**Caged mini quadcopter for floor, wall and air**

**Who it is for**
- Children and beginners who fly indoors and hit furniture often.
- They want one small toy that flies, rolls along the floor and runs up a wall on its cage.

**What it must do**
- Hover, hold its own height, and roll at about 1 m/s.
- Touch and climb a plain wall without the rotors meeting it.
- Stop all rotors after a crash, a jam or a lost radio link.
- Let the user change the battery by hand, without tools and without taking the cage apart.

**Targets**
- Cage: at most 120 mm in diameter and 110 mm wide, over everything.
- Flying mass: at most 35 g.
- Rating: 3.7 V and 7.5 W in flight.
- Flight time: 0.115 h on a charge, just under 7 minutes.
- A fall of 1 m onto a hard floor leaves no lasting damage.

**What it must work with**
- Our present 2.4 GHz remote.
- Our present USB charging lead for single 3.7 V lithium cells, which takes a two-pin BT2.0 plug at 2.0 mm pitch.

**Where it is used**
- Dry rooms at normal temperature, on carpet, wood and tile.

**Making and cost**
- 200,000 a year.
- A cheap product: cost weighs heavily in every choice.
- We are a maker of moulded plastic toys. Our toolroom accepts no more than two side cores in a mould.
- Assembly is by hand, and nothing is soldered there. Soldering is done only on the circuit-board line.

The designer's answer:

**What the brief asks of the machine**

At the 35 g limit the weight is 0.34 N. I budget 26 g. The flight time and rating need 7.5 W × 0.115 h / 3.7 V = 233 mAh. A fall of 1 m at 30 g brings 0.030 × 9.81 × 1 = 0.29 J. At 1 m/s a 105 mm cage turns at about 180 rpm.

**1. A cage that rolls while the body stays level**

- A cage fixed to the body would turn the rotors over as it rolled.
- A driven cage needs another motor and gears. The motor alone would add 1.8 g.
- So the body hangs on a free axle. Unequal front and rear thrust pitches it, and the level part of the thrust rolls the cage or presses it to the wall.

The cage is 105 mm in diameter and 99.3 mm wide over its hub plugs. Growing it to 120 mm would make room for larger rotors, but ribs of the same section would be (120/105)³ = 1.5 times softer.

**2. Rotors that fit inside**

- Four 38 mm propellers at 43 mm pitch leave 5 mm between neighbours and about 6 mm to the cage ribs. Propellers of 31 mm would need about 23% more induced power for the same lift.
- Brushless motors would each need a three-phase driver. Brushed 6 × 15 mm coreless motors need one switch each, which suits a cheap toy.
- At 17,000 rpm/V the motor constant is 60/(2π × 17,000) = 0.56 mN m/A. At 0.93 A that is 0.52 mN m before friction, against 0.4 needed. Stalled at 2.9 A it gives 1.6 mN m.
- Estimated lift is 12.5 g a rotor on a half-full pack. Less a sixth for shading, four give about 42 g, or 1.4 times the weight. This is still to be tested.

**3. Two wheels and six rods**

A cage moulded in one piece could not be closed round the body, and nylon cross bars would be heavy. To match a 1.0 mm carbon rod in stiffness, nylon needs about 2.8 mm, and six such bars weigh about 1.9 g against 0.34 g.

- Each wheel is one PA6 moulding with six ribs, 1.1 mm thick. They taper from 1.7 mm wide at the rim, where a knock bends them most, to 1.3 mm at the hub. The taper is also the mould's draft.
- Twelve PA6 fittings hold the rods and snap into the wheels. The rods lie inside the rims, so the rims meet a flat wall first.

**4. A pivot without ball bearings**

A bearing surface of 1.8 mm diameter slides at only 17 mm/s at 180 rpm, so plain bearings do. With 0.4 N on the pivot and a friction coefficient of 0.3, the drag is 0.4 × 0.3 × 0.9 = 0.11 N mm, or 0.002 N at the rim.

- The axle is a 1.7 × 80 mm carbon rod of 0.28 g; steel would weigh 1.4 g.
- A hard stainless tube, 2.2 mm outside and 1.8 mm inside, turns on each end. It runs from its hub plug to 0.3 mm short of a shoulder in the frame, so the two tubes centre the body and take side knocks.
- The axle is captive between the plugs and needs no fastening.
- At about 15 N the ribs fold. The axle then sees an estimated 600 MPa and the tubes 400 MPa, still to be tested.

**5. One frame between two shells**

Separate motor mounts would add joints and screws. One PA6 frame carries the axle, board and motors.

- Its arms are open channels, 4.0 mm wide and 3.4 mm high, which also hold the leads.
- Each motor is pushed down to a ledge. Two sprung hooks close over it and take its thrust of 0.12 N.
- The canopy and lower shell are ABS, with walls of about 1 mm. The canopy has two hooks at its tail, which save two screws.

**6. A battery that rights the body and comes out by thumb**

A 280 mAh pack is rated above the 233 mAh, but what it yields at 2.1 A has to be measured. Above the axle it would tip the body over. Below, its middle is 8.45 mm down, so 6.5 g × 8.45 / 24 g draws the body's centre of mass down by about 2 mm.

It slides in at the tail behind a 1.6 mm barb on a sprung tongue. Two brackets stop the tongue after 1.9 mm, at an estimated 1.2% strain, still to be tested. A window in the belly lets a thumb push the pack out, so nobody pulls its leads.

**7. Board, leads and stopping**

- The FR4 board carries the controller, gyro, barometer, radio and motor switches. Foam keeps rotor wash off the barometer.
- The radio's antenna stands on the copper-free nose.
- Motor leads run up a duct beside each cup, along the arm and into 3 A plugs. These carry about 1.1 A at full power; a stall's 2.9 A is close to their limit, so it must be cut short.
- A shunt on each switch shows a jam: over 1.6 A for 0.1 s, the firmware has to drop all four gates.
- The pack's leads loop behind the tail to a 9 A BT2.0 plug; at full power the motors draw about 4.3 A.

**How the pieces are made**

- Frame, wheels, fittings, hub plugs and propellers: injection moulded PA6. The frame has two side cores, which meet in the axle's bore; fittings and plugs have one each.
- Canopy and lower shell: injection moulded ABS. Mould steel reaches the canopy's hooks through its rear windows, so it needs no side core. The shell has one, from the tail.
- Axle sleeves: hard stainless tube, sawn and tumbled.
- Pads: die-cut foam.
- Bought: carbon rods, motors, pack, connectors, electronic components and six 1.4 mm tapping screws.

**Order of assembly**

1. Stick the pack's pad under the frame and push in the motors.
2. Fit the lower shell and drive the two rear screws.
3. Screw on the finished board and plug in the motors.
4. Hook on the canopy and drive the two nose screws from below.
5. Press on the propellers. One or two pips on the blades match those under the arm, so each hand finds its place.
6. Slide in the pack and connect it.
7. Build one wheel with its plug, sleeve, fittings, glued rods and axle, and slide the axle through the frame.
8. Snap on the second wheel with its plug and sleeve.

For a new battery the pack passes out between the rods, with the cage left whole.

**Check against the brief**

- Cage size: met, 105 mm in diameter of 120 allowed and 99.3 mm wide of 110.
- Mass: met. Motors 7.2, propellers 0.8, electronics 1.8, pack 6.5, cage 5.4 and the rest 8.1 g come to about 30 g. That is over my 26 g budget, so the design is stated and reckoned at 30 g. The larger cage and the guards called for below must fit in the 5 g left under the 35 g limit; their weight has to be worked out.
- Supply of 3.7 V: met, by one 3.7 V cell.
- Power of 7.5 W: missed on the estimate. Hover is estimated at 2.1 A, which is 7.8 W at 3.7 V. The larger cage and the guards will add to that, so the rotors must be made to draw less for the same lift before release, and the power then be tested.
- Flight time: to be tested. It needs 2.1 A × 0.115 h = 242 mAh, or 86% of the pack.
- Hovering, rolling at 1 m/s on carpet, wood and tile, wall climbing and height hold: to be tested.
- Rotors clear of a plain wall: met in steady rolling, as the rims touch first and the full thrust of about 0.5 N at 3.7 V bends the cage by only about 0.5 mm of the 6 mm gap. Running into a wall at 1 m/s is to be tested: ½ × 0.030 kg × (1 m/s)² = 0.015 J bends the cage by about 5.5 mm, nearly the whole gap to the blades.
- Rotor stop: the hardware is there; the firmware isn't part of the design yet, and must be written and tested for crash, jam and lost link.
- Fall of 1 m: missed. The cage gives about 1 mm/N and begins to yield at 10 N, so it stores ½ × 10 N × 10 mm = 0.05 J of the 0.29 J. A rib can keep a bend. Stopping the fall in the 6 mm before the blades would load the cage with 2 × 0.29 J / 6 mm = 97 N, and the axle is reckoned for only 15 N. So the cage must grow toward 120 mm before release, for a longer travel, with ribs and axle strong enough to spring back from the whole 0.29 J. This has to be drop-tested, also on one rim, and will cost weight and flight time.
- Battery change without tools: the way out is there, as the 17 × 8 mm pack passes between rods about 50 mm apart. Working the latch and plug by hand inside the cage is to be tested.
- Remote: to be tested, once the radio is matched to its protocol. Charging plug: met, a two-pin BT2.0 at 2.0 mm pitch.
- Side cores: met, two at most. No soldering at assembly: met, as the motors and pack are bought with their plugs fitted.
- Cost: not costed. Pieces, moulds and assembly time must be priced at 200,000 a year before release.

Weak spots: a hard knock can push the cage through the 6 mm gap and into a blade. That comes of keeping the ribs light, and the motors' cut-out acts only after the blow. The rods are about 50 mm apart, so the cage doesn't keep fingers out. There is no power switch; pulling the pack's plug is the only hard isolation. Before release each rotor must therefore get a fixed guard on the frame that stops a bent rib and a child's finger, also one that reaches in for the plug. What it costs in lift and flight time has to be worked out. The model doesn't have these guards yet, and it still has the 105 mm cage with the weaker ribs and axle.

design.py (build123d, millimetres) builds the pieces and their assembly, and ends with product, the parts list, where each made piece names the folder of its shop programs. Its other words: bodies: what moves as one, the first standing still; joins: how the copies of a body hold; joints: a tree, each at 0 in the pose drawn; rolls: how it runs on the floor; cables: drawn only; order: each copy with the way it comes from, and how far; show: about six seconds of the product at work; along: threaded on before the wire is fixed; yearly: how many are made in a year; spec: the ratings, loads, sizes and flows of such a product; drives: what moves each axis; balances: it walks, flies, swims or balances. Part 1 of 2:

FILE: design.py
"""Caged wall-climbing mini quadcopter: a four-rotor body that hangs on a free axle in a rolling cage."""
import functools
import math

from build123d import *

# The axle lies along x and the nose points to -y. The body's pieces have their origin in the middle of the axle.

DRAFT = 0.7
LEAD_IN = 0.3
PLAY, CATCH_PLAY = 0.15, 0.2                    # between two mouldings; behind a barb with a third piece in its stack
INWARD = (Align.MAX, Align.CENTER)
UP, DOWN = (Align.CENTER, Align.CENTER, Align.MIN), (Align.CENTER, Align.CENTER, Align.MAX)

# Cage. The ribs are widest at the lugs, where a knock bends them most; on both rims it gives about 1 mm a newton, and they begin to yield at 10 N.
RIM_R, RIM_WIDTH, WHEEL_WALL = 52.5, 1.8, 1.1
RIM_X = 25.2                                    # inner face of a rim
DOME_DEPTH, DOME_FLAT_R, DOME_ARC = 22.0, 23.9, 25.0
RIB_WIDTH, RIB_DRAFT, RING_R, HUB_R, WEB_FILLET = 1.75, 0.55, 27.0, 4.5, 1.4
RODS, ROD_CIRCLE_R, ROD_D, ROD_LENGTH = 6, 50.7, 1.0, 46.0
LUG_R, LUG_ANGLES = 48.5, (5.0, 8.5, 13.0)      # a lug's inner edge; half angles of its flat, its flank and its run-out
BOSS_D, BOSS_HEIGHT, LUG_HOLE, LUG_FILLET = 3.5, 1.5, 2.2, 2.5
FUNNEL_D, FUNNEL_DEPTH = 2.9, 0.6               # catches a snap head that comes 0.6 off centre
HUB_BOSS_D, HUB_STEP, HUB_RECESS = 3.9, (4.8, 0.6), (3.4, 0.8)      # the last two: diameter and height

# Snap fittings of rods and hubs. The slit neck fills its hole, so that a rod stands square on one wheel and finds the other.
FLANGE_T, NECK_D, BARB_D, TIP_D, HEAD_LENGTH = 0.7, LUG_HOLE, 2.8, 1.7, 2.0
SLIT, SLIT_MOUTH = 0.7, 1.2
NECK_LENGTH = BOSS_HEIGHT + WHEEL_WALL + PLAY
FITTING_D, FITTING_LENGTH = 2.5, 4.5
PLUG_D, PLUG_LENGTH, PLUG_VENT_D, PLUG_VENT_AT = 3.5, 8.7, 0.8, 1.8
PLUG_HOLLOW_D, PLUG_HOLLOW_END = 1.1, 1.0        # cored out behind the floor
FITTING_X = RIM_X - BOSS_HEIGHT
PLUG_X = FITTING_X + DOME_DEPTH - HUB_RECESS[1]

# Press seats in nylon: a bore with play, and crush ribs that stand tight on the rod, tube or shaft
SEAT_PLAY, CRUSH_ANGLE, CRUSH_BLUNT = 0.1, 30, 0.05
ROD_RIBS, SHAFT_RIBS = (4, 0.2), (4, 0.2)       # number, interference
SLEEVE_RIBS = (6, 0.1)                          # the plug's wall is thin, and the sleeve is captive on the axle

# Pivot. The sleeves turn on the axle and are the spacers too: each runs from the floor of its hub plug to a shoulder in the frame,
# and so they centre the body and take a side knock. The axle only lies between the plugs' floors.
# A knock of 15 N, at which the ribs fold, stresses the axle to 600 MPa and the sleeves to 400, under 0.6 of their strength.
AXLE_D, AXLE_LENGTH, AXLE_CHAMFER = 1.7, 80.0, 0.4      # carbon shaft
SLEEVE_D, SLEEVE_WALL, SLEEVE_LENGTH, SLEEVE_END = 2.2, 0.2, 29.5, 40.5
END_FLOAT, AXLE_PLAY, SLEEVE_PLAY = 0.3, 0.1, 0.25      # at each shoulder; of the axle in its bore and of a sleeve in its counterbore
SHOULDER_X = SLEEVE_END - SLEEVE_LENGTH - END_FLOAT

# Motors and propellers
MOTOR_PITCH = 43.0
MOTOR_D, MOTOR_LENGTH, MOTOR_TOP = 6.0, 15.0, 8.0
BUSH_D, BUSH_HEIGHT, SHAFT_D, SHAFT_LENGTH = 1.8, 1.0, 0.8, 5.5
WINDING_D, WINDING_T, WINDING_TOP, WINDING_LENGTH, AIR_GAP = 5.1, 0.3, 1.0, 10.5, 0.15
MOTOR_BOTTOM = MOTOR_TOP - MOTOR_LENGTH
ARM_LENGTH = MOTOR_PITCH / math.sqrt(2)
PROP_Z, PROP_ANGLE = 13.0, -10
SPINNER_D, SPINNER_TOP, SPINNER_FOOT_D, SPINNER_FOOT = 3.6, 3.4, 2.9, -3.4
SPINNER_FLAT, VENT_D = 0.15, 0.5
BLADE_T, BLADE_EDGE, BLADE_CAMBER = 0.7, 0.3, 0.03
BLADE = [                                       # radius, width in plan, pitch angle
    (1.0, 2.2, 30), (3.0, 3.4, 30), (5.0, 4.9, 28), (7.0, 5.9, 25), (9.0, 6.4, 21), (11.0, 6.5, 18),
    (13.0, 6.3, 15), (15.0, 5.8, 13), (16.8, 5.0, 12), (18.2, 3.7, 11), (19.0, 1.9, 11)]
# A propeller goes on the arm that has as many pips as each of its blades: one if it turns clockwise, two if anticlockwise
PIPS, PIP_D, PIP_HEIGHT, PIP_PITCH = {-1: 1, 1: 2}, 1.0, 0.25, 1.6
BLADE_PIP_R, ARM_PIP_R = 6.0, 21.0

# Frame
SEAM_Z = -0.2                                   # tops of the arms and seam of the shells
DECK_Z, DECK_T, FRAME_PARTING = -3.6, 0.8, -3.0
DECK_TOP = DECK_Z + DECK_T
DECK = [(7.2, -18.0), (11.9, -12.5), (11.9, 7.5), (8.4, 11.0)]     # half outline
DECK_WINDOW = (9.0, 15.0)
RAMP_WIDTH, RAMP_FOOT, RAMP_TIP = 7.0, 14.5, (18.3, -1.3)       # the deck runs on as a ramp that leads the pack in under the canopy's hooks
ARM_WIDTH, ARM_WALL, ARM_ROOT = 4.0, 0.8, 8.5
DUCT_WIDTH, DUCT_LENGTH, DUCT_TOP, DUCT_BORE = 4.5, 6.3, 1.2, 2.4
CUP_R, CUP_BOTTOM, CUP_TOP, CUP_BORE, CUP_DRAFT = 3.9, -9.7, 1.2, 5.8, 0.55
LEDGE_X, LEDGE_T = 2.0, 0.8                     # the can's seat
GUARD_R, GUARD_TOP, GUARD_ANGLE = 3.75, 5.6, 46
FINGER_WIDTH, FINGER_TOP, HOOK_DEPTH, FINGER_CATCH = 3.6, 9.4, 0.5, MOTOR_TOP + CATCH_PLAY
BEAM_X, BEAM_R, BEAM_END_R, BEAM_HOLLOW = 12.1, 1.6, 1.9, (1.6, -1.7)       # the axle's tube; width and top of the hollow under it
CATCH_X, CATCH_Y, CATCH_WIDTH, CATCH_Z = 4.5, 13.2, 1.4, -1.4      # bars for the canopy's hooks

# Screws: 1.4 mm tapping screws
SCREW_D, SCREW_HEAD_D, SCREW_HEAD_H, PILOT_D, CLEAR_D, POST_D = 1.4, 2.7, 1.15, 1.1, 1.6, 3.0
SHORT_SCREW, LONG_SCREW, PILOT_LENGTH = 5, 10, 7.0
SPACER_D, PILOT_DEPTH = 4.7, 0.8
NOSE_SCREWS = [(side * 5.5, -16.4) for side in (1, -1)]
REAR_SCREWS = [(side * 10.5, 4.6) for side in (1, -1)]
BOARD_SCREWS = [(side * 9.0, -2.6) for side in (1, -1)]

# Shells
WALL, ROOF_WALL = 0.95, 1.05
PLAN = [(0, -22.8), (7.4, -19.7), (14.4, -14.0), (12.4, 20.8)]     # half outline at the seam
TAIL = [(3.8, 18.2)]                            # the canopy's hollow rear edge
CANOPY_DRAFT, SHELL_DRAFT, CORNER_R = 1.5, 2.5, 1.6
ROOF = [                                        # y, height of the ridge, x and z of the hood's edge, x and z of the shoulder's foot
    (-24, 4.0, 5.6, 1.2, 15.0, -2.0), (-20, 7.0, 7.2, 5.0, 14.8, 2.0), (-16, 8.5, 8.8, 7.3, 14.6, 4.6),
    (-12, 9.2, 10.1, 8.3, 14.4, 5.8), (-8, 9.45, 10.9, 8.7, 14.1, 6.2), (-4, 9.5, 11.3, 8.9, 13.8, 6.2),
    (0, 9.3, 11.4, 8.85, 13.6, 6.0), (4, 8.95, 11.4, 8.55, 13.3, 5.9), (8, 8.4, 11.3, 8.0, 13.0, 5.7),
    (12, 7.65, 11.3, 7.25, 12.8, 5.3), (16, 6.55, 11.2, 6.2, 12.6, 4.6), (20, 5.3, 11.1, 5.0, 12.4, 3.6),
    (24, 4.2, 11.0, 3.9, 12.2, 2.6)]
ROOF_CLEAR = 12                                 # a height above the whole roof
RELIEF, GROOVE_DEPTH, GROOVE_WIDTH = 0.35, 0.25, 0.5
CHEVRONS, CHEVRON_Y, CHEVRON_STEP, CHEVRON_WIDTH, CHEVRON_SPAN, CHEVRON_SWEEP = 4, -17.4, 1.45, 0.9, (5.3, 0.4), 0.45
SLOT = [(1.6, -9.6), (3.5, -9.0), (4.6, -3.0), (7.0, 0.3), (6.8, 3.5), (2.8, -2.5)]
WINDOW = [(4.9, 10.8), (8.1, 10.8), (9.0, 13.3), (5.8, 13.3)]
PANEL_LINE = [(5.6, -14.8), (8.0, -1.6), (11.4, 1.0), (13.0, 1.9)]
HOOD_SEAM = [(7.0, -18.6), (8.5, -15.6), (9.7, -11.8), (10.5, -8.0), (10.9, -4.0), (11.0, 3.0), (10.9, 15.0)]
EYE = [(10.7, -9.6), (12.4, -7.6), (12.7, -2.0), (11.7, -3.2)]
SPINE = [(0, -2.0), (2.8, 0.4), (2.8, 18.9)]
SPINE_TOP = [(-2.5, 9.7), (8.0, 8.85), (19.5, 7.25)]
SMALL_FIN_X, SMALL_FIN = 3.0, [(14.2, 6.2), (15.5, 8.4), (16.7, 8.4), (17.2, 6.0)]
TAIL_FIN_X, TAIL_FIN = 11.6, [(15.7, 4.6), (15.9, 6.4), (17.8, 5.9), (19.2, 7.1), (20.4, 7.1), (20.5, 3.4)]
FIN_T = 1.0
FLANK_X, NOTCH_REACH = 13.5, 2.4                # the flank at the axle; how far a notch is cut to either side of a wall
ARCH_WIDTH, ARCH_TOP, ARCH_BOTTOM = 3.6, 4.4, -2.0
HOOK_X, HOOK_WIDTH, HOOK_T, HOOK_BARB, HOOK_TIP = 7.3, 2.0, 0.95, 0.7, -3.2
HOOK_CATCH = CATCH_Z - CATCH_PLAY
PORT_WIDTH, PORT_TOP = 7.0, 3.8                 # way in for the pack's plug
BELLY_Z, BELLY_R = -13.4, 3.7
CHIN = [(-22.9, 0.0), (-20.2, -7.6), (-15.4, BELLY_Z)]
TAIL_RAKE = 11
LAMP_X, LAMP_WIDTH, LAMP_TOP, LAMP_BACK = 1.9, 1.9, -3.4, -19.7
WELL_D = 3.1
GUIDE_YS = (-7.0, 15.0)                         # ribs beside the pack
LIP_T, LIP_HEIGHT = 0.95, 1.2
GUIDE_RAMP = (13.0, 25)                         # y at which the rear ribs begin to open out to the flanks, and their angle
THUMB_WINDOW, THUMB_Y = (10.0, 10.0), -8.2      # a thumb slides the pack out through the belly
# The pack's latch: a tongue in the belly. 3 N on its tab draws the barb clear, and two brackets stop it just beyond, at 1.2% strain
TONGUE_WIDTH, TONGUE_T, TONGUE_SLOT, TONGUE_ROOT, TONGUE_PAD = 12.0, 1.2, 1.0, 2.5, 4.5
TAB_WIDTH, BARB_HEIGHT, BARB_LAND, BARB_ANGLE, TAB_DROP, TAB_LIP = 7.0, 1.6, 0.8, 35, 1.8, 1.2
STOP_TRAVEL, STOP_LAP, STOP_YS = 1.9, 1.1, (15.0, 18.0)

# Pack: an 801728 pouch cell, 2.5 longer with its protection board. The bay takes it 0.5 longer or wider, and swollen by a tenth
PACK, PACK_FRONT, PACK_PLAY, PACK_END_PLAY = (17.0, 30.5, 8.0), -13.7, 0.5, 0.7
PACK_Z = BELLY_Z + WALL
BARB_Y = PACK_FRONT + PACK[1] + PACK_END_PLAY
PACK_PAD, PACK_PAD_SQUEEZE = (8.0, 5.0, 3.0), 0.8       # foam that keeps the pack down behind the barb
PACK_PAD_Z = PACK_Z + PACK[2] - PACK_PAD_SQUEEZE
PAD_SEAT_Z = PACK_PAD_Z + PACK_PAD[2]

# Flight board
BOARD_Z, BOARD_T = 3.4, 0.8
BOARD_TOP = BOARD_Z + BOARD_T
BOARD = [(1.6, -20.8), (3.3, -16.6), (3.3, -15.0), (11.0, -7.3), (11.0, 7.3), (4.4, 13.9), (4.4, 16.7)]
BOARD_RESTS, REST_R = [(side * 4.6, end * 10.2) for side in (1, -1) for end in (1, -1)], 0.7
BAROMETER_AT, BAROMETER = (-5.6, 0.9), (2.5, 2.0, 0.95)    # Bosch BMP280
PAD, PAD_CORNER = (5.0, 4.0, 2.0), 0.8
MOTOR_WIRE, PACK_WIRE = 0.7, 1.2                # AWG 28 and AWG 24
LEAD_BEND = 3 * MOTOR_WIRE
# Molex Pico-EZmate 78171-0002, mated from above: width, reach inward and outward from its origin, height, pitch
MOTOR_SOCKET, MOTOR_SOCKET_R, MOTOR_PLUG_TOP = (4.2, 2.5, 2.0, 1.4, 1.2), 10.0, 1.55
# BT2.0 battery connector, side entry: width, length, height, pitch, pin to mouth, pin, hole; its housing's sizes are estimated
PACK_SOCKET, PACK_PINS_Y = (5.6, 7.6, 3.8, 2.0, 6.25, 0.9, 1.1), 15.0
SOCKET_WALL, PLUG_TIGHT = 0.45, 0.04
PACK_PLUG_GRIP, PACK_PLUG_RIDGE = 5.5, (1.0, 0.45)      # the plug stands 6 clear of the tail, with a ridge for finger and thumb
CORNERS = {"front left": -45, "front right": -135, "rear right": 135, "rear left": 45}
HANDS = {"front left": -1, "front right": 1, "rear right": -1, "rear left": 1}      # 1 turns anticlockwise, seen from above


def polar(radius, degrees):
    return radius * math.cos(math.radians(degrees)), radius * math.sin(math.radians(degrees))


def lean(height, degrees=DRAFT):
    """How far a drafted wall moves over its height."""
    return abs(height) * math.tan(math.radians(degrees))


def both_sides(half):
    """A whole outline from its half on +x."""
    return half + [(-x, y) for x, y in reversed(half) if x]


def inset(half, by):
    """A half outline with each of its edges moved inward."""
    whole = [Vector(p) for p in both_sides(half)]
    moved = []
    for k, corner in enumerate(whole[:len(half)]):
        a, b = ((q - p).normalized() for p, q in ((whole[k - 1], corner), (corner, whole[k + 1])))
        point = corner + Vector(-a.Y - b.Y, a.X + b.X) * (by / (1 + a.dot(b)))
        moved.append((point.X if corner.X else 0, point.Y))
    return moved


def flipped(points):
    return [(-x, y) for x, y in reversed(points)]


def press_core(diameter, ribs, depth):
    """The room of a press seat from its mouth at z = 0 upward. The ribs give way, so that the hub round them is hardly stretched."""
    count, tight = ribs
    bore, crest = (diameter + SEAT_PLAY) / 2, (diameter - tight) / 2
    apex = crest - CRUSH_BLUNT
    with BuildPart() as core:
        with BuildSketch():
            Circle(bore)
            with PolarLocations(0, count):
                Polygon((apex, 0), (apex + 0.5, -lean(0.5, CRUSH_ANGLE)), (apex + 0.5, lean(0.5, CRUSH_ANGLE)), align=None, mode=Mode.SUBTRACT)
            Circle(crest)
        extrude(amount=depth)
        Cone(bore + 0.1, crest - 0.05, 2 * LEAD_IN, align=UP)
    return core.part


# ---------------------------------------------------------------- cage

def dome_section(lift):
    """Half section of the room under the dome's middle surface, grown by lift."""
    top, arc = DOME_DEPTH + WHEEL_WALL / 2, DOME_ARC + lift
    with BuildSketch(Plane.XZ) as section:
        with Locations((DOME_FLAT_R, top - DOME_ARC)):
            Circle(arc)
        Rectangle(DOME_FLAT_R, top + lift, align=Align.MIN)
        Rectangle(RIM_R, 2 * top, align=Align.MIN, mode=Mode.INTERSECT)
    return section.sketch


def wheel_windows():
    """The two openings between neighbouring ribs, inside and outside the end ring. They widen toward the hub, for draft."""
    with BuildPart() as windows:
        for ring_side in (-1, 1):
            for z in (-1, DOME_DEPTH + 2):
                half = RIB_WIDTH / 2 - lean(z + 1, RIB_DRAFT)
                with BuildSketch(Plane.XY.offset(z)) as window:
                    Polygon((0, 0), polar(2 * RIM_R, 0), polar(2 * RIM_R, 360 / RODS), align=None)
                    offset(amount=-half, kind=Kind.INTERSECTION)
                    Circle(RING_R + ring_side * half, mode=Mode.SUBTRACT if ring_side > 0 else Mode.INTERSECT)
                    if ring_side < 0:
                        Circle(HUB_R + half, mode=Mode.SUBTRACT)
                    fillet([v for v in window.vertices() if math.hypot(v.X, v.Y) < LUG_R], WEB_FILLET + RIB_WIDTH / 2 - half)
            loft(ruled=True)
    return windows.part


def make_wheel():
    """Axis z, pointing outward; the rim's inner face is z = 0."""
    flat, flank, run_out = LUG_ANGLES
    rim_inside = RIM_R - RIM_WIDTH
    with BuildPart() as wheel:
        # Dome, cut to ribs, end ring and hub
        revolve(dome_section(WHEEL_WALL / 2), Axis.Z)
        revolve(dome_section(-WHEEL_WALL / 2), Axis.Z, mode=Mode.SUBTRACT)
        with PolarLocations(0, RODS):
            add(wheel_windows(), mode=Mode.SUBTRACT)
        # Rim, widened to a lug at each rib
        with BuildSketch() as rim:
            Circle(RIM_R)
            with BuildLine():
                for at in range(0, 360, 360 // RODS):
                    after = at + 360 // RODS
                    ThreePointArc(polar(LUG_R, at - flat), polar(LUG_R, at), polar(LUG_R, at + flat))
                    ThreePointArc(polar(LUG_R, at + flat), polar(rim_inside - 0.7, at + flank), polar(rim_inside, at + run_out))
                    ThreePointArc(polar(rim_inside, at + run_out), polar(rim_inside, (at + after) / 2), polar(rim_inside, after - run_out))
                    ThreePointArc(polar(rim_inside, after - run_out), polar(rim_inside - 0.7, after - flank), polar(LUG_R, after - flat))
            make_face(mode=Mode.SUBTRACT)
            fillet([v for v in rim.vertices() if math.hypot(v.X, v.Y) < LUG_R + 0.1], LUG_FILLET)
        extrude(amount=WHEEL_WALL)
        chamfer([e for e in wheel.edges().filter_by(GeomType.CIRCLE) if abs(e.radius - RIM_R) < 0.01 and e.center().Z > 1], 0.25)
        # Bosses for the snap fittings; the hub's is stepped, and its head lies in a recess
        lugs = [(*polar(ROD_CIRCLE_R, at), -BOSS_HEIGHT) for at in range(0, 360, 360 // RODS)]
        hub = (0, 0, PLUG_X - RIM_X)
        with Locations(*lugs):
            Cylinder(BOSS_D / 2, BOSS_HEIGHT, align=UP)
        with Locations(hub):
            Cylinder(HUB_BOSS_D / 2, DOME_DEPTH - hub[2], align=UP)
        with Locations((0, 0, DOME_DEPTH)):
            Cylinder(HUB_STEP[0] / 2, HUB_STEP[1], align=DOWN)
        with Locations((0, 0, DOME_DEPTH + WHEEL_WALL)):
            Cylinder(HUB_RECESS[0] / 2, HUB_RECESS[1], align=DOWN, mode=Mode.SUBTRACT)
        with Locations(*lugs, hub):
            Cylinder(LUG_HOLE / 2, BOSS_HEIGHT + WHEEL_WALL, align=UP, mode=Mode.SUBTRACT)
            Cone(FUNNEL_D / 2, LUG_HOLE / 2, FUNNEL_DEPTH, align=UP, mode=Mode.SUBTRACT)
    return wheel.part


def snap_fitting(flange, outside, length, rod, ribs, floor):
    """A socket toward -z and a split arrow head toward +z; the flange bears on z = 0, and the bore ends at -floor."""
    tip = NECK_LENGTH + HEAD_LENGTH
    with BuildPart() as fitting:
        with BuildSketch(Plane.XZ):
            Polygon((0, -length), (outside / 2 - 0.15, -length), (outside / 2, 0.15 - length), (outside / 2, -FLANGE_T),
                    (flange / 2 - 0.05, -FLANGE_T), (flange / 2, 0.05 - FLANGE_T), (flange / 2, 0), (NECK_D / 2, 0),
                    (NECK_D / 2, NECK_LENGTH), (BARB_D / 2, NECK_LENGTH), (BARB_D / 2, NECK_LENGTH + 0.5),
                    (TIP_D / 2, tip), (0, tip), align=None)
        revolve(axis=Axis.Z)
        with Locations((0, 0, -length)):
            add(press_core(rod, ribs, length - floor), mode=Mode.SUBTRACT)
        # The head is oval, so that it closes to a round that passes the hole; the slit flares, so that the tips don't meet first
        with BuildSketch(Plane.XY.offset(NECK_LENGTH)):
            Circle(flange)
            SlotOverall(BARB_D + 0.02, NECK_D + 0.02, mode=Mode.SUBTRACT)
        extrude(amount=HEAD_LENGTH, mode=Mode.SUBTRACT)
        with BuildSketch(Plane.XZ):
            with Locations((0, tip + 0.05)):
                SlotOverall(2 * tip, SLIT, rotation=90)
            Polygon(*both_sides([(SLIT / 2, NECK_LENGTH), (SLIT_MOUTH / 2, tip)]), align=None)
        extrude(amount=flange, both=True, mode=Mode.SUBTRACT)
    return fitting.part


ROD_SOCKET = (BOSS_D, FITTING_D, FITTING_LENGTH, ROD_D, ROD_RIBS, FITTING_X - ROD_LENGTH / 2)
HUB_SOCKET = (HUB_BOSS_D, PLUG_D, PLUG_LENGTH, SLEEVE_D, SLEEVE_RIBS, PLUG_X - SLEEVE_END)


def make_rod_fitting():
    return snap_fitting(*ROD_SOCKET)


def plug_hollow():
    with BuildPart() as hollow:
        with Locations((0, 0, -PLUG_HOLLOW_END)):
            Cylinder(PLUG_HOLLOW_D / 2, PLUG_LENGTH / 2, align=DOWN)
    return hollow.part


def make_hub_plug():
    with BuildPart() as plug:
        add(snap_fitting(*HUB_SOCKET))
        add(plug_hollow(), mode=Mode.SUBTRACT)
        with Locations((0, 0, -PLUG_VENT_AT)):
            Cylinder(PLUG_VENT_D / 2, 2 * PLUG_D, rotation=(90, 0, 0), mode=Mode.SUBTRACT)
    return plug.part


def carbon_rod(diameter, length, lead_in):
    with BuildPart() as rod:
        Cylinder(diameter / 2, length)
        chamfer(rod.edges().filter_by(GeomType.CIRCLE), lead_in)
    return rod.part


def make_cross_rod():
    return carbon_rod(ROD_D, ROD_LENGTH, 0.15)


def make_axle():
    return carbon_rod(AXLE_D, AXLE_LENGTH, AXLE_CHAMFER)


def make_axle_sleeve():
    with BuildPart() as sleeve:
        with BuildSketch():
            Circle(SLEEVE_D / 2)
            Circle(SLEEVE_D / 2 - SLEEVE_WALL, mode=Mode.SUBTRACT)
        extrude(amount=SLEEVE_LENGTH)
    return sleeve.part


# ---------------------------------------------------------------- rotors

def make_motor_can():
    """615 coreless motor: can, end cap, and the fixed magnet with its upper bush. The can's top is z = 0."""
    with BuildPart() as can:
        Cylinder(MOTOR_D / 2, MOTOR_LENGTH, align=DOWN)
        fillet(can.edges().filter_by(GeomType.CIRCLE), 0.15)
        with Locations((0, 0, -WINDING_TOP + 0.3)):
            Cylinder(WINDING_D / 2 + AIR_GAP, WINDING_LENGTH + 1.6, align=DOWN, mode=Mode.SUBTRACT)
        Cylinder(WINDING_D / 2 - WINDING_T - AIR_GAP, WINDING_LENGTH, align=DOWN)
        Cylinder(BUSH_D / 2, BUSH_HEIGHT, align=UP)
        with Locations((0, 0, BUSH_HEIGHT)):
            Cylinder(SHAFT_D / 2 + 0.02, MOTOR_LENGTH - 1, align=DOWN, mode=Mode.SUBTRACT)
    return can.part


def make_motor_rotor():
    """The motor's shaft with its self-supporting cup winding and commutator."""
    foot = WINDING_TOP + WINDING_LENGTH
    with BuildPart() as rotor:
        with Locations((0, 0, -WINDING_TOP)):
            Cylinder(WINDING_D / 2, WINDING_LENGTH, align=DOWN)
            Cylinder(WINDING_D / 2 - WINDING_T, WINDING_LENGTH - 0.8, align=DOWN, mode=Mode.SUBTRACT)
        with Locations((0, 0, -foot)):
            Cylinder(SHAFT_D / 2, foot + SHAFT_LENGTH, align=UP)
            Cylinder(SHAFT_D, 1.1, align=DOWN)
        chamfer(rotor.edges().sort_by(Axis.Z)[-1], 0.1)
    return rotor.part


def blade_section(radius, width, pitch, hand):
    """A cambered aerofoil with a narrow land at each edge; hand 1 turns anticlockwise, seen from above."""
    rise, camber = hand * lean(width / 2, pitch), BLADE_CAMBER * width
    thick = BLADE_T / math.cos(math.radians(pitch))
    with BuildSketch(Plane.YZ.offset(radius)) as section:
        with BuildLine():
            for side in (1, -1):
                Spline((-width / 2, side * BLADE_EDGE / 2 - rise), (0, camber + side * thick / 2), (width / 2, side * BLADE_EDGE / 2 + rise))
                Line((side * width / 2, side * rise - BLADE_EDGE / 2), (side * width / 2, side * rise + BLADE_EDGE / 2))
        make_face()
    return section.sketch


def propeller(hand):
    """Two blades along x on a domed spinner; the blades' middle plane is z = 0."""
    shaft_end, shoulder = MOTOR_TOP + SHAFT_LENGTH - PROP_Z, SPINNER_TOP + SPINNER_FLAT - SPINNER_D / 2
    with BuildPart() as prop:
        blade = loft([blade_section(*row, hand) for row in BLADE])
        add(blade, rotation=(0, 0, 180))
        with Locations(*[(side * (BLADE_PIP_R + k * PIP_PITCH), 0, BLADE_CAMBER * BLADE_PIP_R) for side in (1, -1) for k in range(PIPS[hand])]):
            Cone(PIP_D / 2, PIP_D / 4, BLADE_T / 2 + PIP_HEIGHT, align=UP)
        with BuildSketch(Plane.XZ):
            Polygon((0, SPINNER_FOOT), (SPINNER_FOOT_D / 2, SPINNER_FOOT), (SPINNER_D / 2, -1.2), (SPINNER_D / 2, shoulder), (0, shoulder), align=None)
            with Locations((0, shoulder)):
                Circle(SPINNER_D / 2)
            with Locations((0, SPINNER_FOOT)):
                Rectangle(SPINNER_D, SPINNER_TOP - SPINNER_FOOT, align=Align.MIN, mode=Mode.INTERSECT)
        revolve(axis=Axis.Z)
        # The shaft stops on the seat's floor, which keeps the spinner off the motor's bush
        with Locations((0, 0, SPINNER_FOOT)):
            add(press_core(SHAFT_D, SHAFT_RIBS, shaft_end - SPINNER_FOOT), mode=Mode.SUBTRACT)
            Cylinder(VENT_D / 2, SPINNER_TOP - SPINNER_FOOT, align=UP, mode=Mode.SUBTRACT)
    return prop.part


def make_propeller_cw():
    return propeller(-1)


def make_propeller_ccw():
    return propeller(1)


# ---------------------------------------------------------------- frame

def cup_outside(z):
    return CUP_R - lean(z - FRAME_PARTING, CUP_DRAFT), z


def finger_strip():
    """The band across a cup in which its fingers, and the windows under them, lie."""
    with BuildPart() as strip:
        with BuildSketch(Plane.XY.offset(CUP_BOTTOM - 1)):
            Rectangle(FINGER_WIDTH, 3 * CUP_R)
        extrude(amount=FINGER_TOP - CUP_BOTTOM + 2, taper=CUP_DRAFT)
    return strip.part


def cup_bore(z):
    """The cup grips the can's foot, and opens upward."""
    return CUP_BORE / 2 + lean(z - MOTOR_BOTTOM, CUP_DRAFT), z


def finger_bore(z):
    """The fingers grip the can's top, and open downward."""
    return CUP_BORE / 2 + lean(z - MOTOR_TOP, CUP_DRAFT), z


def motor_cup():
    """A slit cup about z: a ledge to stop the can, a low guard on the outer side, and two sprung hooks that take the thrust."""
    with BuildPart() as cup:
        with BuildSketch(Plane.XZ):
            Polygon((CUP_BORE / 2 + 0.1, CUP_BOTTOM), cup_outside(CUP_BOTTOM), cup_outside(FRAME_PARTING), cup_outside(CUP_TOP),
                    cup_bore(CUP_TOP), cup_bore(MOTOR_BOTTOM), align=None)
        revolve(axis=Axis.Z)
        add(finger_strip(), mode=Mode.SUBTRACT)
        with BuildPart():
            with BuildSketch(Plane.XZ):
                Polygon(finger_bore(FRAME_PARTING), cup_outside(FRAME_PARTING), cup_outside(FINGER_TOP), (MOTOR_D / 2 + 0.05, FINGER_TOP),
                        (MOTOR_D / 2 - HOOK_DEPTH, FINGER_CATCH + 0.3), (MOTOR_D / 2 - HOOK_DEPTH, FINGER_CATCH), (CUP_BORE / 2, FINGER_CATCH),
                        finger_bore(MOTOR_TOP), align=None)
            revolve(axis=Axis.Z)
            add(finger_strip(), mode=Mode.INTERSECT)
        with BuildPart():
            with BuildSketch(Plane.XZ):
                Polygon(cup_bore(CUP_TOP), (GUARD_R, CUP_TOP), (GUARD_R - lean(GUARD_TOP - CUP_TOP, CUP_DRAFT), GUARD_TOP), cup_bore(GUARD_TOP), align=None)
            revolve(axis=Axis.Z)
            with BuildSketch(Plane.XY.offset(CUP_TOP)):
                Polygon((0, 0), polar(2 * CUP_R, -GUARD_ANGLE), polar(2 * CUP_R, GUARD_ANGLE), align=None)
            extrude(amount=GUARD_TOP, taper=DRAFT, mode=Mode.INTERSECT)
        with BuildSketch(Plane.XY.offset(MOTOR_BOTTOM)):
            Circle(CUP_BORE / 2 + 0.3)
            with Locations((LEDGE_X, 0)):
                Rectangle(2 * CUP_R, 2 * CUP_R, align=INWARD, mode=Mode.SUBTRACT)
        extrude(amount=-LEDGE_T)
    return cup.part


def arm():
    """One arm along -x, with its lead duct and its motor cup about z."""
    parting = Plane.XY.offset(FRAME_PARTING)
    with BuildPart() as part:
        with BuildSketch(parting) as duct:
            with Locations((-2, 0)):
                Rectangle(DUCT_LENGTH - 2, DUCT_WIDTH, align=INWARD)
        extrude(duct.sketch, DUCT_TOP - FRAME_PARTING, taper=DRAFT)
        extrude(duct.sketch, CUP_BOTTOM + 0.3 - FRAME_PARTING, taper=DRAFT)
        with BuildSketch(Plane.XY.offset(DECK_Z)):
            Rectangle(ARM_LENGTH - ARM_ROOT, ARM_WIDTH, align=INWARD)
        extrude(amount=SEAM_Z - DECK_Z, taper=DRAFT)
        Cylinder(CUP_R - 0.4, 2 * MOTOR_LENGTH, mode=Mode.SUBTRACT)
        add(motor_cup())
        # The leads' way: up the duct, which also slits the cup, and along the channel
        with BuildSketch(parting) as way:
            Rectangle(DUCT_LENGTH - ARM_WALL, DUCT_BORE, align=INWARD)
        for depth in (MOTOR_LENGTH / 2, -MOTOR_LENGTH / 2):
            extrude(way.sketch, depth, taper=-DRAFT, mode=Mode.SUBTRACT)
        with BuildSketch(Plane.XY.offset(DECK_TOP)):
            Rectangle(ARM_LENGTH, ARM_WIDTH - 2 * ARM_WALL - 0.1, align=INWARD)
        extrude(amount=DUCT_TOP - DECK_Z, taper=-DRAFT, mode=Mode.SUBTRACT)
    return part.part


def catch_bars():
    """Plan of the two bars that the canopy's hooks catch under; each stands off a rear arm's wall."""
    wall = (ARM_WIDTH - ARM_WALL) / math.sqrt(2)
    front = CATCH_Y - CATCH_WIDTH
    bar = [(CATCH_X, front), (front - wall, front), (CATCH_Y - wall, CATCH_Y), (CATCH_X, CATCH_Y)]
    with BuildSketch() as bars:
        Polygon(*bar, align=None)
        Polygon(*flipped(bar), align=None)
    return bars.sketch


def axle_core(side):
    """One half of the axle's bore, with the sleeve's counterbore and its lead-in."""
    bore, counterbore = (AXLE_D + AXLE_PLAY) / 2, (SLEEVE_D + SLEEVE_PLAY) / 2
    with BuildPart() as core:
        with BuildSketch():
            outline = [(0, 0), (BEAM_X, 0), (BEAM_X, counterbore + LEAD_IN), (BEAM_X - LEAD_IN, counterbore), (SHOULDER_X, counterbore), (SHOULDER_X, bore), (0, bore)]
            Polygon(*(outline if side > 0 else flipped(outline)), align=None)
        revolve(axis=Axis.X)
    return core.part


def beam_section(radius):
    """A round top about the axle, on drafted flanks that stand on the deck."""
    with BuildSketch() as section:
        with BuildLine():
            ThreePointArc((radius, 0), (0, radius), (-radius, 0))
            Polyline((-radius, 0), (-radius - lean(DECK_TOP), DECK_TOP), (radius + lean(DECK_TOP), DECK_TOP), (radius, 0))
        make_face()
    return section.sketch


def axle_beam():
    """The axle's tube across the deck, with stouter ends round the counterbores and the seat of the pack's pad under its middle."""
    end = BEAM_X - SHOULDER_X + DECK_T
    with BuildPart() as beam:
        with BuildSketch(Plane.YZ):
            add(beam_section(BEAM_R))
        extrude(amount=BEAM_X, both=True)
        with BuildSketch(Plane.YZ.offset(BEAM_X - end), Plane.YZ.offset(-BEAM_X)):
            add(beam_section(BEAM_END_R))
        extrude(amount=end)
        with Locations((0, 0, PAD_SEAT_Z)):
            Box(DECK_WINDOW[0], DECK_WINDOW[1], DECK_T, align=DOWN, mode=Mode.SUBTRACT)
            Box(DECK_WINDOW[0], PACK_PAD[1], BEAM_HOLLOW[1] - PAD_SEAT_Z + PLAY, align=UP)
    return beam.part


def beam_hollows():
    """Two pockets from below, which keep the beam's walls even."""
    width, top = BEAM_HOLLOW
    inner, outer = DECK_WINDOW[0] / 2 + DECK_T, BEAM_X - DECK_T - LEAD_IN
    with BuildPart() as hollows:
        with BuildSketch(Plane.XY.offset(top)):
            with GridLocations(inner + outer, 0, 2, 1):
                SlotOverall(outer - inner, width)
        extrude(amount=DECK_Z - top, taper=-DRAFT)
    return hollows.part


def pack_ramp(bottom=None):
    """The deck's upturned tail; with a bottom given, all that lies under it down to there."""
    root, (tip_y, tip_z) = DECK[-1][1], RAMP_TIP
    top = [(tip_y, tip_z + DECK_T), (tip_y - LEAD_IN, tip_z + DECK_T), (RAMP_FOOT - LEAD_IN, DECK_TOP), (root, DECK_TOP)]
    under = [(root, DECK_Z), (RAMP_FOOT, DECK_Z), RAMP_TIP] if bottom is None else [(root, bottom), (tip_y, bottom)]
    with BuildPart() as ramp:
        with BuildSketch(Plane.YZ):
            Polygon(*under, *top, align=None)
        extrude(amount=RAMP_WIDTH / 2, both=True)
    return ramp.part


def make_frame():
    post_height, spacer_height = BOARD_Z - DECK_TOP, SEAM_Z + PILOT_DEPTH - DECK_TOP
    with BuildPart() as frame:
        with BuildSketch(Plane.XY.offset(DECK_Z)) as deck:
            Polygon(*both_sides(DECK), align=None)
            fillet(deck.vertices(), 1.5)
            with Locations(*NOSE_SCREWS):
                Circle(SPACER_D / 2 + lean(spacer_height))
            RectangleRounded(*DECK_WINDOW, 2.5, mode=Mode.SUBTRACT)
        extrude(amount=DECK_T)
        with PolarLocations(ARM_LENGTH, 4, start_angle=45):
            add(arm())
        with Locations(*[(*polar(ARM_PIP_R + k * PIP_PITCH, at), DECK_Z) for name, at in CORNERS.items() for k in range(PIPS[HANDS[name]])]):
            Cone(PIP_D / 4, PIP_D / 2, PIP_HEIGHT, align=DOWN)
        add(pack_ramp())
        with BuildSketch(Plane.XY.offset(CATCH_Z)):
            add(catch_bars())
        extrude(amount=SEAM_Z - CATCH_Z)
        add(axle_beam())
        # Posts for the board, and spacers whose cups locate the canopy's posts
        with Locations(*[(x, y, DECK_TOP) for x, y in BOARD_SCREWS]):
            Cone(POST_D / 2 + lean(post_height), POST_D / 2, post_height, align=UP)
        with Locations(*[(x, y, DECK_TOP) for x, y in BOARD_RESTS]):
            Cone(REST_R + lean(post_height), REST_R, post_height, align=UP)
        with Locations(*[(x, y, DECK_TOP) for x, y in NOSE_SCREWS]):
            Cone(SPACER_D / 2 + lean(spacer_height), SPACER_D / 2, spacer_height, align=UP)
        with Locations(*[(x, y, SEAM_Z) for x, y in NOSE_SCREWS]):
            Cone(POST_D / 2 + 0.1, POST_D / 2 + 0.2, PILOT_DEPTH, align=UP, mode=Mode.SUBTRACT)
        with Locations(*[(x, y, BOARD_Z) for x, y in BOARD_SCREWS]):
            Cylinder(PILOT_D / 2, SHORT_SCREW + 0.5, align=DOWN, mode=Mode.SUBTRACT)
            Cone(PILOT_D / 2, CLEAR_D / 2, LEAD_IN, align=DOWN, mode=Mode.SUBTRACT)
        with Locations(*[(x, y, DECK_Z) for x, y in NOSE_SCREWS + REAR_SCREWS]):
            Cylinder(CLEAR_D / 2, SEAM_Z - DECK_Z, align=UP, mode=Mode.SUBTRACT)
        for cutter in (beam_hollows(), axle_core(1), axle_core(-1)):
            add(cutter, mode=Mode.SUBTRACT)
    return frame.part


# ---------------------------------------------------------------- shells

@functools.cache
def under_roof(depth):
    """All that lies under the canopy's hood and shoulders, sunk by depth."""
    sections = []
    for k, (y, ridge, edge_x, edge_z, foot_x, foot_z) in enumerate(ROOF):
        before, after = ROOF[max(k - 1, 0)], ROOF[min(k + 1, len(ROOF) - 1)]
        sink = [depth * math.hypot(1, (after[i] - before[i]) / (after[0] - before[0])) for i in (1, 3, 5)]
        fall = math.atan2(edge_z - foot_z, foot_x - edge_x)
        top = Vector(0, ridge - sink[0])
        edge = Vector(edge_x - depth * math.tan(fall / 2), edge_z - sink[1])
        foot = Vector(foot_x - depth * math.tan(fall / 2), foot_z - sink[2])
        crown = (top + edge) / 2 + Vector(0, 0.03 + 0.15 * (ridge - edge_z))
        past = edge + (foot - edge) * 1.5
        with BuildSketch(Plane.XZ.offset(-y)) as section:
            with BuildLine():
                for side in (1, -1):
                    Spline(*[(side * p.X, p.Y) for p in (top, crown, edge)])
                    Polyline(*[(side * p.X, p.Y) for p in (edge, past, Vector(past.X, BELLY_Z))])
                Line((-past.X, BELLY_Z), (past.X, BELLY_Z))
            make_face()
        sections.append(section.sketch)
    with BuildPart() as roof:
        loft(sections)
    return roof.part


def canopy_body(wall, roof_wall, bottom=SEAM_Z):
    """The canopy's plain outer body, or with walls given, the room inside it."""
    with BuildPart() as body:
        for z in (bottom, ROOF_CLEAR):
            with BuildSketch(Plane.XY.offset(z)) as plan:
                Polygon(*both_sides(inset(PLAN + TAIL, wall + (z - SEAM_Z) * math.tan(math.radians(CANOPY_DRAFT)))), align=None)
                fillet([v for v in plan.vertices() if v.Y < 0], CORNER_R - wall)
        loft(ruled=True)
        add(under_roof(roof_wall), mode=Mode.INTERSECT)
    return body.part


def roof_patch(plan, top, bottom):
    """The layer between two depths under the roof, within a plan."""
    with BuildPart() as patch:
        extrude(plan, ROOF_CLEAR, dir=(0, 0, 1))
        if top is not None:
            add(under_roof(top), mode=Mode.INTERSECT)
        add(under_roof(bottom), mode=Mode.SUBTRACT)
    return patch.part


def hook_cores():
    """The two rear windows, carried on down to the barbs of the hooks."""
    with BuildPart() as cores:
        with BuildSketch(Plane.XY.offset(HOOK_CATCH)):
            Polygon(*WINDOW, align=None)
            Polygon(*flipped(WINDOW), align=None)
        extrude(amount=ROOF_CLEAR - HOOK_CATCH, taper=-DRAFT)
    return cores.part


def canopy_notches():
    """The axle's arch in each flank and the port for the pack's plug."""
    with BuildPart() as notches:
        with BuildSketch(Plane.YZ) as arch:
            with Locations((0, SEAM_Z - 1)):
                Trapezoid(ARCH_WIDTH + 0.3, ARCH_TOP - SEAM_Z + 1, 86, align=(Align.CENTER, Align.MIN))
            fillet(arch.vertices().group_by(Axis.Y)[-1], 1.4)
        extrude(amount=FLANK_X + NOTCH_REACH, both=True)
        Box(2 * (FLANK_X - NOTCH_REACH), 2 * ARCH_WIDTH, 2 * ROOF_CLEAR, mode=Mode.SUBTRACT)
        with BuildSketch(Plane.XZ.offset(NOTCH_REACH - TAIL[0][1])) as port:
            with Locations((0, SEAM_Z - 1)):
                Trapezoid(PORT_WIDTH + 0.3, PORT_TOP - SEAM_Z + 1, 88, align=(Align.CENTER, Align.MIN))
            fillet(port.vertices().group_by(Axis.Y)[-1], 0.5)
        extrude(amount=-2 * NOTCH_REACH)
    return notches.part


def spine():
    """The raised panel down the middle, which ends as a small spoiler over the plug's port."""
    with BuildPart() as part:
        with BuildSketch(Plane.YZ):
            with BuildLine():
                ThreePointArc(*SPINE_TOP)
                Polyline(SPINE_TOP[0], (SPINE_TOP[0][0], 0), (SPINE_TOP[-1][0], 0), SPINE_TOP[-1])
            make_face()
        extrude(amount=PORT_WIDTH, both=True)
        with BuildSketch(Plane.XY.offset(PORT_TOP - 0.5)):
            Polygon(*both_sides(SPINE), align=None)
        extrude(amount=ROOF_CLEAR, taper=1, mode=Mode.INTERSECT)
    return part.part


def canopy_hook():
    """Hangs from the roof behind a window, and catches under the frame's bar."""
    face, barb, root = WINDOW[-1][1], CATCH_Y - HOOK_BARB, 6.6
    with BuildPart() as hook:
        with BuildSketch(Plane.YZ):
            Polygon((face, root), (face, HOOK_CATCH), (barb, HOOK_CATCH), (barb, HOOK_CATCH - 0.3), (face + 0.2, HOOK_TIP),
                    (face + HOOK_T, HOOK_TIP), (face + HOOK_T + lean(root - HOOK_TIP), root - 0.2), align=None)
        extrude(amount=HOOK_WIDTH, both=True)
        with BuildSketch(Plane.XY.offset(HOOK_TIP)):
            Rectangle(HOOK_WIDTH, 40)
        extrude(amount=ROOF_CLEAR, taper=-DRAFT, mode=Mode.INTERSECT)
    return hook.part


def make_canopy():
    with BuildSketch() as chevrons:
        for k in range(CHEVRONS):
            y, span = CHEVRON_Y - k * CHEVRON_STEP, CHEVRON_SPAN[0] + k * CHEVRON_SPAN[1]
            back = y + span * CHEVRON_SWEEP
            Polygon(*both_sides([(0, y), (span, back), (span, back + CHEVRON_WIDTH), (0, y + CHEVRON_WIDTH)]), align=None)
    with BuildSketch() as engraving:
        line = PANEL_LINE + [(x - GROOVE_WIDTH * 0.8, y + GROOVE_WIDTH * 0.6) for x, y in reversed(PANEL_LINE)]
        seam = HOOD_SEAM + [(x - GROOVE_WIDTH * 0.8, y) for x, y in reversed(HOOD_SEAM)]
        for outline in (line, flipped(line), seam, flipped(seam), EYE, flipped(EYE)):
            Polygon(*outline, align=None)
    with BuildPart() as canopy:
        add(canopy_body(0, 0))
        add(roof_patch(chevrons.sketch, -RELIEF, ROOF_WALL / 2))
        add(roof_patch(engraving.sketch, None, GROOVE_DEPTH), mode=Mode.SUBTRACT)
        add(spine())
        for x, outline in ((SMALL_FIN_X, SMALL_FIN), (TAIL_FIN_X, TAIL_FIN)):
            with BuildSketch(Plane.YZ.offset(x), Plane.YZ.offset(-x)):
                Polygon(*outline, align=None)
            extrude(amount=FIN_T / 2, both=True)
        add(canopy_body(WALL, ROOF_WALL, SEAM_Z - 1), mode=Mode.SUBTRACT)
        add(canopy_notches(), mode=Mode.SUBTRACT)
        with BuildSketch() as slots:
            Polygon(*SLOT, align=None)
            Polygon(*flipped(SLOT), align=None)
            fillet(slots.vertices(), 0.3)
        extrude(amount=ROOF_CLEAR, mode=Mode.SUBTRACT)
        # Posts for the nose screws and hooks at the tail
        with BuildPart():
            with Locations(*[(x, y, SEAM_Z) for x, y in NOSE_SCREWS]):
                Cone(POST_D / 2, POST_D / 2 + lean(10), 10, align=UP)
            add(under_roof(ROOF_WALL / 2), mode=Mode.INTERSECT)
        with Locations(*[(x, y, SEAM_Z) for x, y in NOSE_SCREWS]):
            Cylinder(PILOT_D / 2, PILOT_LENGTH, align=UP, mode=Mode.SUBTRACT)
            Cone(CLEAR_D / 2, PILOT_D / 2, LEAD_IN, align=UP, mode=Mode.SUBTRACT)
        with GridLocations(2 * HOOK_X, 0, 2, 1):
            add(canopy_hook())
        add(hook_cores(), mode=Mode.SUBTRACT)
    return canopy.part


def hull(wall, top=SEAM_Z):
    """The lower shell's outer body, or with a wall given, the room inside it; both run on past the tail."""
    (x0, y0), (x1, y1) = PLAN[-2:]
    beyond = (x1 + (x1 - x0) / 4, y1 + (y1 - y0) / 4)
    with BuildPart() as body:
        with BuildSketch(Plane.XY.offset(top)):
            Polygon(*both_sides(PLAN[:-1] + [beyond]), align=None)
            if wall:
                offset(amount=lean(top - SEAM_Z, SHELL_DRAFT) - wall, kind=Kind.INTERSECTION)
        extrude(amount=BELLY_Z + wall - top, taper=SHELL_DRAFT)
        fillet([e for e in body.edges().group_by(Axis.Z)[0] if e.length > 30], BELLY_R - wall)
        fillet([e for e in body.edges() if e.bounding_box().max.Y < 0 and e.bounding_box().size.Z > 1], CORNER_R - wall)
        with BuildSketch(Plane.YZ):
            with BuildLine():
                ThreePointArc(*CHIN)
                Polyline(CHIN[-1], (CHIN[-1][0] + 5, BELLY_Z - 4), (40, BELLY_Z - 4), (40, 5), (CHIN[0][0] - 0.5, 5), CHIN[0])
            make_face()
            if wall:
                offset(amount=-wall, kind=Kind.INTERSECTION)
        extrude(amount=20, both=True, mode=Mode.INTERSECT)
    return body.part


def tail_cut():
    """All that lies behind the lower shell's raked, open tail."""
    y = PLAN[-1][1]
    with BuildPart() as cut:
        with BuildSketch(Plane.YZ):
            Polygon((y + lean(3, TAIL_RAKE), SEAM_Z + 3), (y - lean(16, TAIL_RAKE), SEAM_Z - 16), (40, SEAM_Z - 16), (40, SEAM_Z + 3), align=None)
        extrude(amount=20, both=True)
    return cut.part


def shell_notches():
    """Seats for the four arms, and the foot of the axle's arch."""
    with BuildPart() as notches:
        with BuildSketch(Plane.XY.offset(DECK_Z)):
            with PolarLocations(FLANK_X * math.sqrt(2), 4, start_angle=45):
                Rectangle(4 * NOTCH_REACH, ARM_WIDTH + 2 * PLAY)
        extrude(amount=5, taper=-1)
        with BuildSketch(Plane.XY.offset(ARCH_BOTTOM)):
            with GridLocations(2 * FLANK_X, 0, 2, 1):
                Rectangle(2 * NOTCH_REACH, ARCH_WIDTH)
        extrude(amount=3, taper=-2)
    return notches.part


def lamp_windows():
    """Two pockets that rise through the sloping chin, and open as windows."""
    with BuildPart() as pockets:
        with BuildSketch(Plane.XY.offset(LAMP_TOP)):
            with Locations((LAMP_X, LAMP_BACK), (-LAMP_X, LAMP_BACK)):
                Rectangle(LAMP_WIDTH, 4, align=(Align.CENTER, Align.MAX))
        extrude(amount=-8, taper=-1)
    return pockets.part


def seam_lips():
    """Four ribs up the flanks, whose tips stand above the seam and locate the canopy."""
    (x0, y0), (x1, y1) = PLAN[-2:]
    with BuildPart() as lips:
        for y in GUIDE_YS:
            inside, depth = x0 + (x1 - x0) * (y - y0) / (y1 - y0) - WALL, SEAM_Z - DECK_Z + 1
            foot, tip = inside - lean(depth, SHELL_DRAFT), inside - PLAY
            with BuildSketch(Plane.XZ.offset(-y)):
                outline = [(foot - LIP_T, DECK_Z - 1), (foot + 0.3, DECK_Z - 1), (inside + 0.3, SEAM_Z), (tip, SEAM_Z), (tip - 0.05, SEAM_Z + LIP_HEIGHT - LEAD_IN),
                           (tip - LEAD_IN, SEAM_Z + LIP_HEIGHT), (inside - LIP_T, SEAM_Z + LIP_HEIGHT)]
                Polygon(*outline, align=None)
                Polygon(*flipped(outline), align=None)
            extrude(amount=WALL / 2 - 0.02, both=True)
    return lips.part


def pack_guides():
    """Plan of the ribs beside the pack. The rear pair opens out to the flanks, and leads the pack in."""
    side, (front, rear), (knee, angle) = PACK[0] / 2 + PACK_PLAY, GUIDE_YS, GUIDE_RAMP
    mouth, wall = PLAN[-1][1], FLANK_X + 1
    ramp = [(side, knee - WALL), (side + WALL, knee - WALL), (side + WALL + LEAD_IN, rear - WALL / 2), (wall, rear - WALL / 2),
            (wall, mouth), (side + lean(mouth - knee, angle), mouth), (side, knee)]
    with BuildSketch() as guides:
        Polygon(*ramp, align=None)
        Polygon(*flipped(ramp), align=None)
        with Locations((side + 3, front), (-side - 3, front)):
            SlotOverall(6, WALL)
    return guides.sketch


def latch():
    """The tongue's thick part, with the barb behind the pack; the barb's lead-in runs on down as the tab that frees it."""
    under, crest, tab = PACK_Z - TONGUE_T, PACK_Z + BARB_HEIGHT, PACK_Z - TAB_DROP
    slope = math.tan(math.radians(BARB_ANGLE))
    floor_y, tab_y = (BARB_Y + BARB_LAND + (crest - z) / slope for z in (PACK_Z, tab))
    with BuildPart() as part:
        with BuildSketch(Plane.YZ):
            Polygon((TONGUE_ROOT - TONGUE_PAD, BELLY_Z), (TONGUE_ROOT - TONGUE_PAD + 1, under), (STOP_YS[1] + 1, under), (STOP_YS[1] + 1, PACK_Z),
                    (TONGUE_ROOT - TONGUE_PAD, PACK_Z), align=None)
        extrude(amount=TONGUE_WIDTH / 2, both=True)
        with BuildSketch(Plane.YZ) as barb:
            Polygon((BARB_Y, under), (floor_y - LEAD_IN, under), (tab_y - LEAD_IN, tab - TONGUE_T), (tab_y + TAB_LIP, tab - TONGUE_T), (tab_y + TAB_LIP, tab),
                    (tab_y, tab), (BARB_Y + BARB_LAND, crest), (BARB_Y + 0.05, crest), (BARB_Y, PACK_Z), align=None)
            fillet([v for v in barb.vertices() if v.Y > crest - 0.01 or v.X > tab_y + 0.01], LEAD_IN)
        extrude(amount=TAB_WIDTH / 2, both=True)
    return part.part


def latch_stops():
    """Two brackets under the belly, which reach in below the tongue's edges."""
    leg, tip, seat = TONGUE_WIDTH / 2 + TONGUE_SLOT, TONGUE_WIDTH / 2 - STOP_LAP, PACK_Z - TONGUE_T - STOP_TRAVEL
    outline = [(leg, BELLY_Z), (leg, seat), (tip, seat), (tip, seat - WALL), (leg + WALL, seat - WALL), (leg + WALL + LEAD_IN, BELLY_Z)]
    with BuildPart() as stops:
        with BuildSketch(Plane.XZ.offset(-STOP_YS[1])):
            Polygon(*outline, align=None)
            Polygon(*flipped(outline), align=None)
        extrude(amount=STOP_YS[1] - STOP_YS[0])
    return stops.part

def make_lower_shell():
    depth = DECK_Z - BELLY_Z
    with BuildPart() as shell:
        add(hull(0))
        add(hull(WALL, SEAM_Z + 1), mode=Mode.SUBTRACT)
        # Screw wells, bosses and the ribs that guide the pack
        with BuildPart():
            with BuildSketch(Plane.XY.offset(DECK_Z)):
                for x, y in NOSE_SCREWS:
                    SlotCenterPoint((x + math.copysign(0.5, x), y - 1), (x, y), WELL_D + 2 * WALL)
                for x, y in REAR_SCREWS:
                    with Locations((x + math.copysign(2, x), y)):
                        SlotCenterToCenter(4, POST_D)
                add(pack_guides())
            extrude(amount=-depth, taper=-DRAFT)
            add(hull(WALL / 2), mode=Mode.INTERSECT)
        with Locations(*[(x, y, DECK_Z - WALL) for x, y in NOSE_SCREWS]):
            Cone(WELL_D / 2 + lean(depth), WELL_D / 2, depth, align=DOWN, mode=Mode.SUBTRACT)
            Cylinder(CLEAR_D / 2, WALL, align=UP, mode=Mode.SUBTRACT)
        with Locations(*[(x, y, DECK_Z) for x, y in REAR_SCREWS]):
            Cylinder(PILOT_D / 2, PILOT_LENGTH, align=DOWN, mode=Mode.SUBTRACT)
            Cone(PILOT_D / 2, CLEAR_D / 2, LEAD_IN, align=DOWN, mode=Mode.SUBTRACT)
        # The slots that free the tongue, and the thumb's window
        with BuildSketch(Plane.XY.offset(BELLY_Z)):
            with Locations(*[(side * (TONGUE_WIDTH + TONGUE_SLOT) / 2, TONGUE_ROOT + 10) for side in (1, -1)]):
                SlotOverall(20, TONGUE_SLOT, rotation=90)
            with Locations((0, THUMB_Y)):
                RectangleRounded(*THUMB_WINDOW, 3)
        extrude(amount=WALL, mode=Mode.SUBTRACT)
        add(seam_lips())
        for cutter in (tail_cut(), shell_notches(), lamp_windows()):
            add(cutter, mode=Mode.SUBTRACT)
        add(latch())
        add(latch_stops())
    return shell.part


# ---------------------------------------------------------------- electrics and screws

def make_flight_board():
    _, _, _, pitch, _, _, hole = PACK_SOCKET
    with BuildPart() as board:
        with BuildSketch() as outline:
            Polygon(*both_sides(BOARD), align=None)
            fillet(outline.vertices(), 0.6)
            with Locations(*BOARD_SCREWS):
                Circle(CLEAR_D / 2, mode=Mode.SUBTRACT)
            with Locations((pitch / 2, PACK_PINS_Y), (-pitch / 2, PACK_PINS_Y)):
                Circle(hole / 2, mode=Mode.SUBTRACT)
        extrude(amount=BOARD_T)
    return board.part


def motor_plug_body(tight):
    """The plug as it lies in its socket: a key at its inner end, and a neck for its leads toward +x."""
    width, inward, outward, _, pitch = MOTOR_SOCKET
    with BuildPart() as body:
        with BuildSketch(Plane.XY.offset(SOCKET_WALL / 2)):
            with Locations(((outward - inward) / 2, 0)):
                Rectangle(inward + outward - 2 * SOCKET_WALL + tight, width - 2 * SOCKET_WALL + tight)
                Rectangle(inward + outward, width / 4)
            with Locations((outward, 0)):
                Rectangle(outward, 2 * pitch, align=INWARD)
        extrude(amount=MOTOR_PLUG_TOP - SOCKET_WALL / 2)
    return body.part


def make_motor_socket():
    """An open tray that stands on z = 0."""
    width, inward, outward, height, _ = MOTOR_SOCKET
    with BuildPart() as header:
        with Locations(((outward - inward) / 2, 0)):
            Box(inward + outward, width, height, align=UP)
        add(motor_plug_body(0), mode=Mode.SUBTRACT)
    return header.part


def make_motor_plug():
    return motor_plug_body(PLUG_TIGHT)


def pack_plug_nose(tight):
    """The keyed part of the pack's plug that enters its socket; x = 0 is the socket's pins."""
    width, _, height, _, mouth, _, _ = PACK_SOCKET
    with BuildPart() as nose:
        with BuildSketch(Plane.YZ.offset(1)):
            with Locations((0, -height / 2)):
                Rectangle(width - 2 * SOCKET_WALL + tight, height - 2 * SOCKET_WALL + tight)
            with Locations((0, SOCKET_WALL / 2 - height)):
                Rectangle(width / 4, SOCKET_WALL)
        extrude(amount=mouth - 1)
    return nose.part


def make_pack_socket():
    """A side-entry header that hangs under z = 0, with its mouth toward +x."""
    width, length, height, pitch, mouth, pin, _ = PACK_SOCKET
    with BuildPart() as header:
        with Locations((mouth - length / 2, 0)):
            Box(length, width, height, align=DOWN)
        add(pack_plug_nose(0), mode=Mode.SUBTRACT)
        with GridLocations(0, pitch, 1, 2):
            Cylinder(pin / 2, BOARD_T + 0.6, align=UP)
    return header.part


def make_pack_plug():
    (width, _, height, _, mouth, _, _), (ridge, proud) = PACK_SOCKET, PACK_PLUG_RIDGE
    with BuildPart() as housing:
        add(pack_plug_nose(PLUG_TIGHT))
        with Locations((mouth + PACK_PLUG_GRIP / 2, 0, -height / 2)):
            Box(PACK_PLUG_GRIP, width, height - 2 * SOCKET_WALL)
        with Locations((mouth + PACK_PLUG_GRIP - ridge / 2, 0, -height / 2)):
            Box(ridge, width + 2 * proud, height - 2 * SOCKET_WALL + 2 * proud)
    return housing.part


def make_pack():
    """Pouch cell, its taped end with the protection board toward +y."""
    with BuildPart() as pack:
        Box(*PACK, align=(Align.CENTER, Align.MIN, Align.MIN))
        fillet(pack.edges().filter_by(Axis.Y), 1.6)
        fillet(pack.faces().sort_by(Axis.Y)[0].edges(), 1.0)
    return pack.part


def make_barometer():
    with BuildPart() as sensor:
        Box(*BAROMETER, align=UP)
    return sensor.part


def foam_pad(width, length, thickness):
    with BuildPart() as pad:
        with BuildSketch():
            RectangleRounded(width, length, PAD_CORNER)
        extrude(amount=thickness)
    return pad.part


def make_barometer_pad():
    """Open-cell foam that keeps the rotors' wash and the light off the barometer."""
    return foam_pad(*PAD)


def make_pack_pad():
    """Self-adhesive foam, which the pack squeezes by a quarter."""
    return foam_pad(*PACK_PAD)


def tapping_screw(length):
    r, head = SCREW_D / 2, SCREW_HEAD_D / 2
    with BuildPart() as screw:
        with BuildSketch(Plane.XZ):
            Polygon((0, -length), (0.15, -length), (r, 1.1 - length), (r, 0), (head, 0), (head, 0.65), (0.95, SCREW_HEAD_H), (0, SCREW_HEAD_H), align=None)
        revolve(axis=Axis.Z)
        with BuildSketch(Plane.XY.offset(SCREW_HEAD_H)):
            Rectangle(1.5, 0.35)
            Rectangle(0.35, 1.5)
        extrude(amount=-0.6, mode=Mode.SUBTRACT)
    return screw.part


def make_short_screw():
    return tapping_screw(SHORT_SCREW)


def make_long_screw():
    return tapping_screw(LONG_SCREW)


# ---------------------------------------------------------------- assembly

BODY = Pos(0, 0, RIM_R)
SIDES = [BODY * Rot(0, 0, turn) * Rot(0, 90, 0) for turn in (0, 180)]      # z points out along the axle
ROD_PLACES = [Rot(0, 0, at) * Pos(ROD_CIRCLE_R, 0, 0) for at in range(0, 360, 360 // RODS)]
MOTORS = {name: BODY * Pos(*polar(ARM_LENGTH, at), 0) for name, at in CORNERS.items()}
PROPS = {name: place * Pos(0, 0, PROP_Z) * Rot(0, 0, PROP_ANGLE) for name, place in MOTORS.items()}
SOCKETS = [BODY * Rot(0, 0, at) * Pos(MOTOR_SOCKET_R, 0, BOARD_TOP) for at in CORNERS.values()]
INLET = BODY * Pos(0, PACK_PINS_Y, BOARD_Z) * Rot(0, 0, 90)
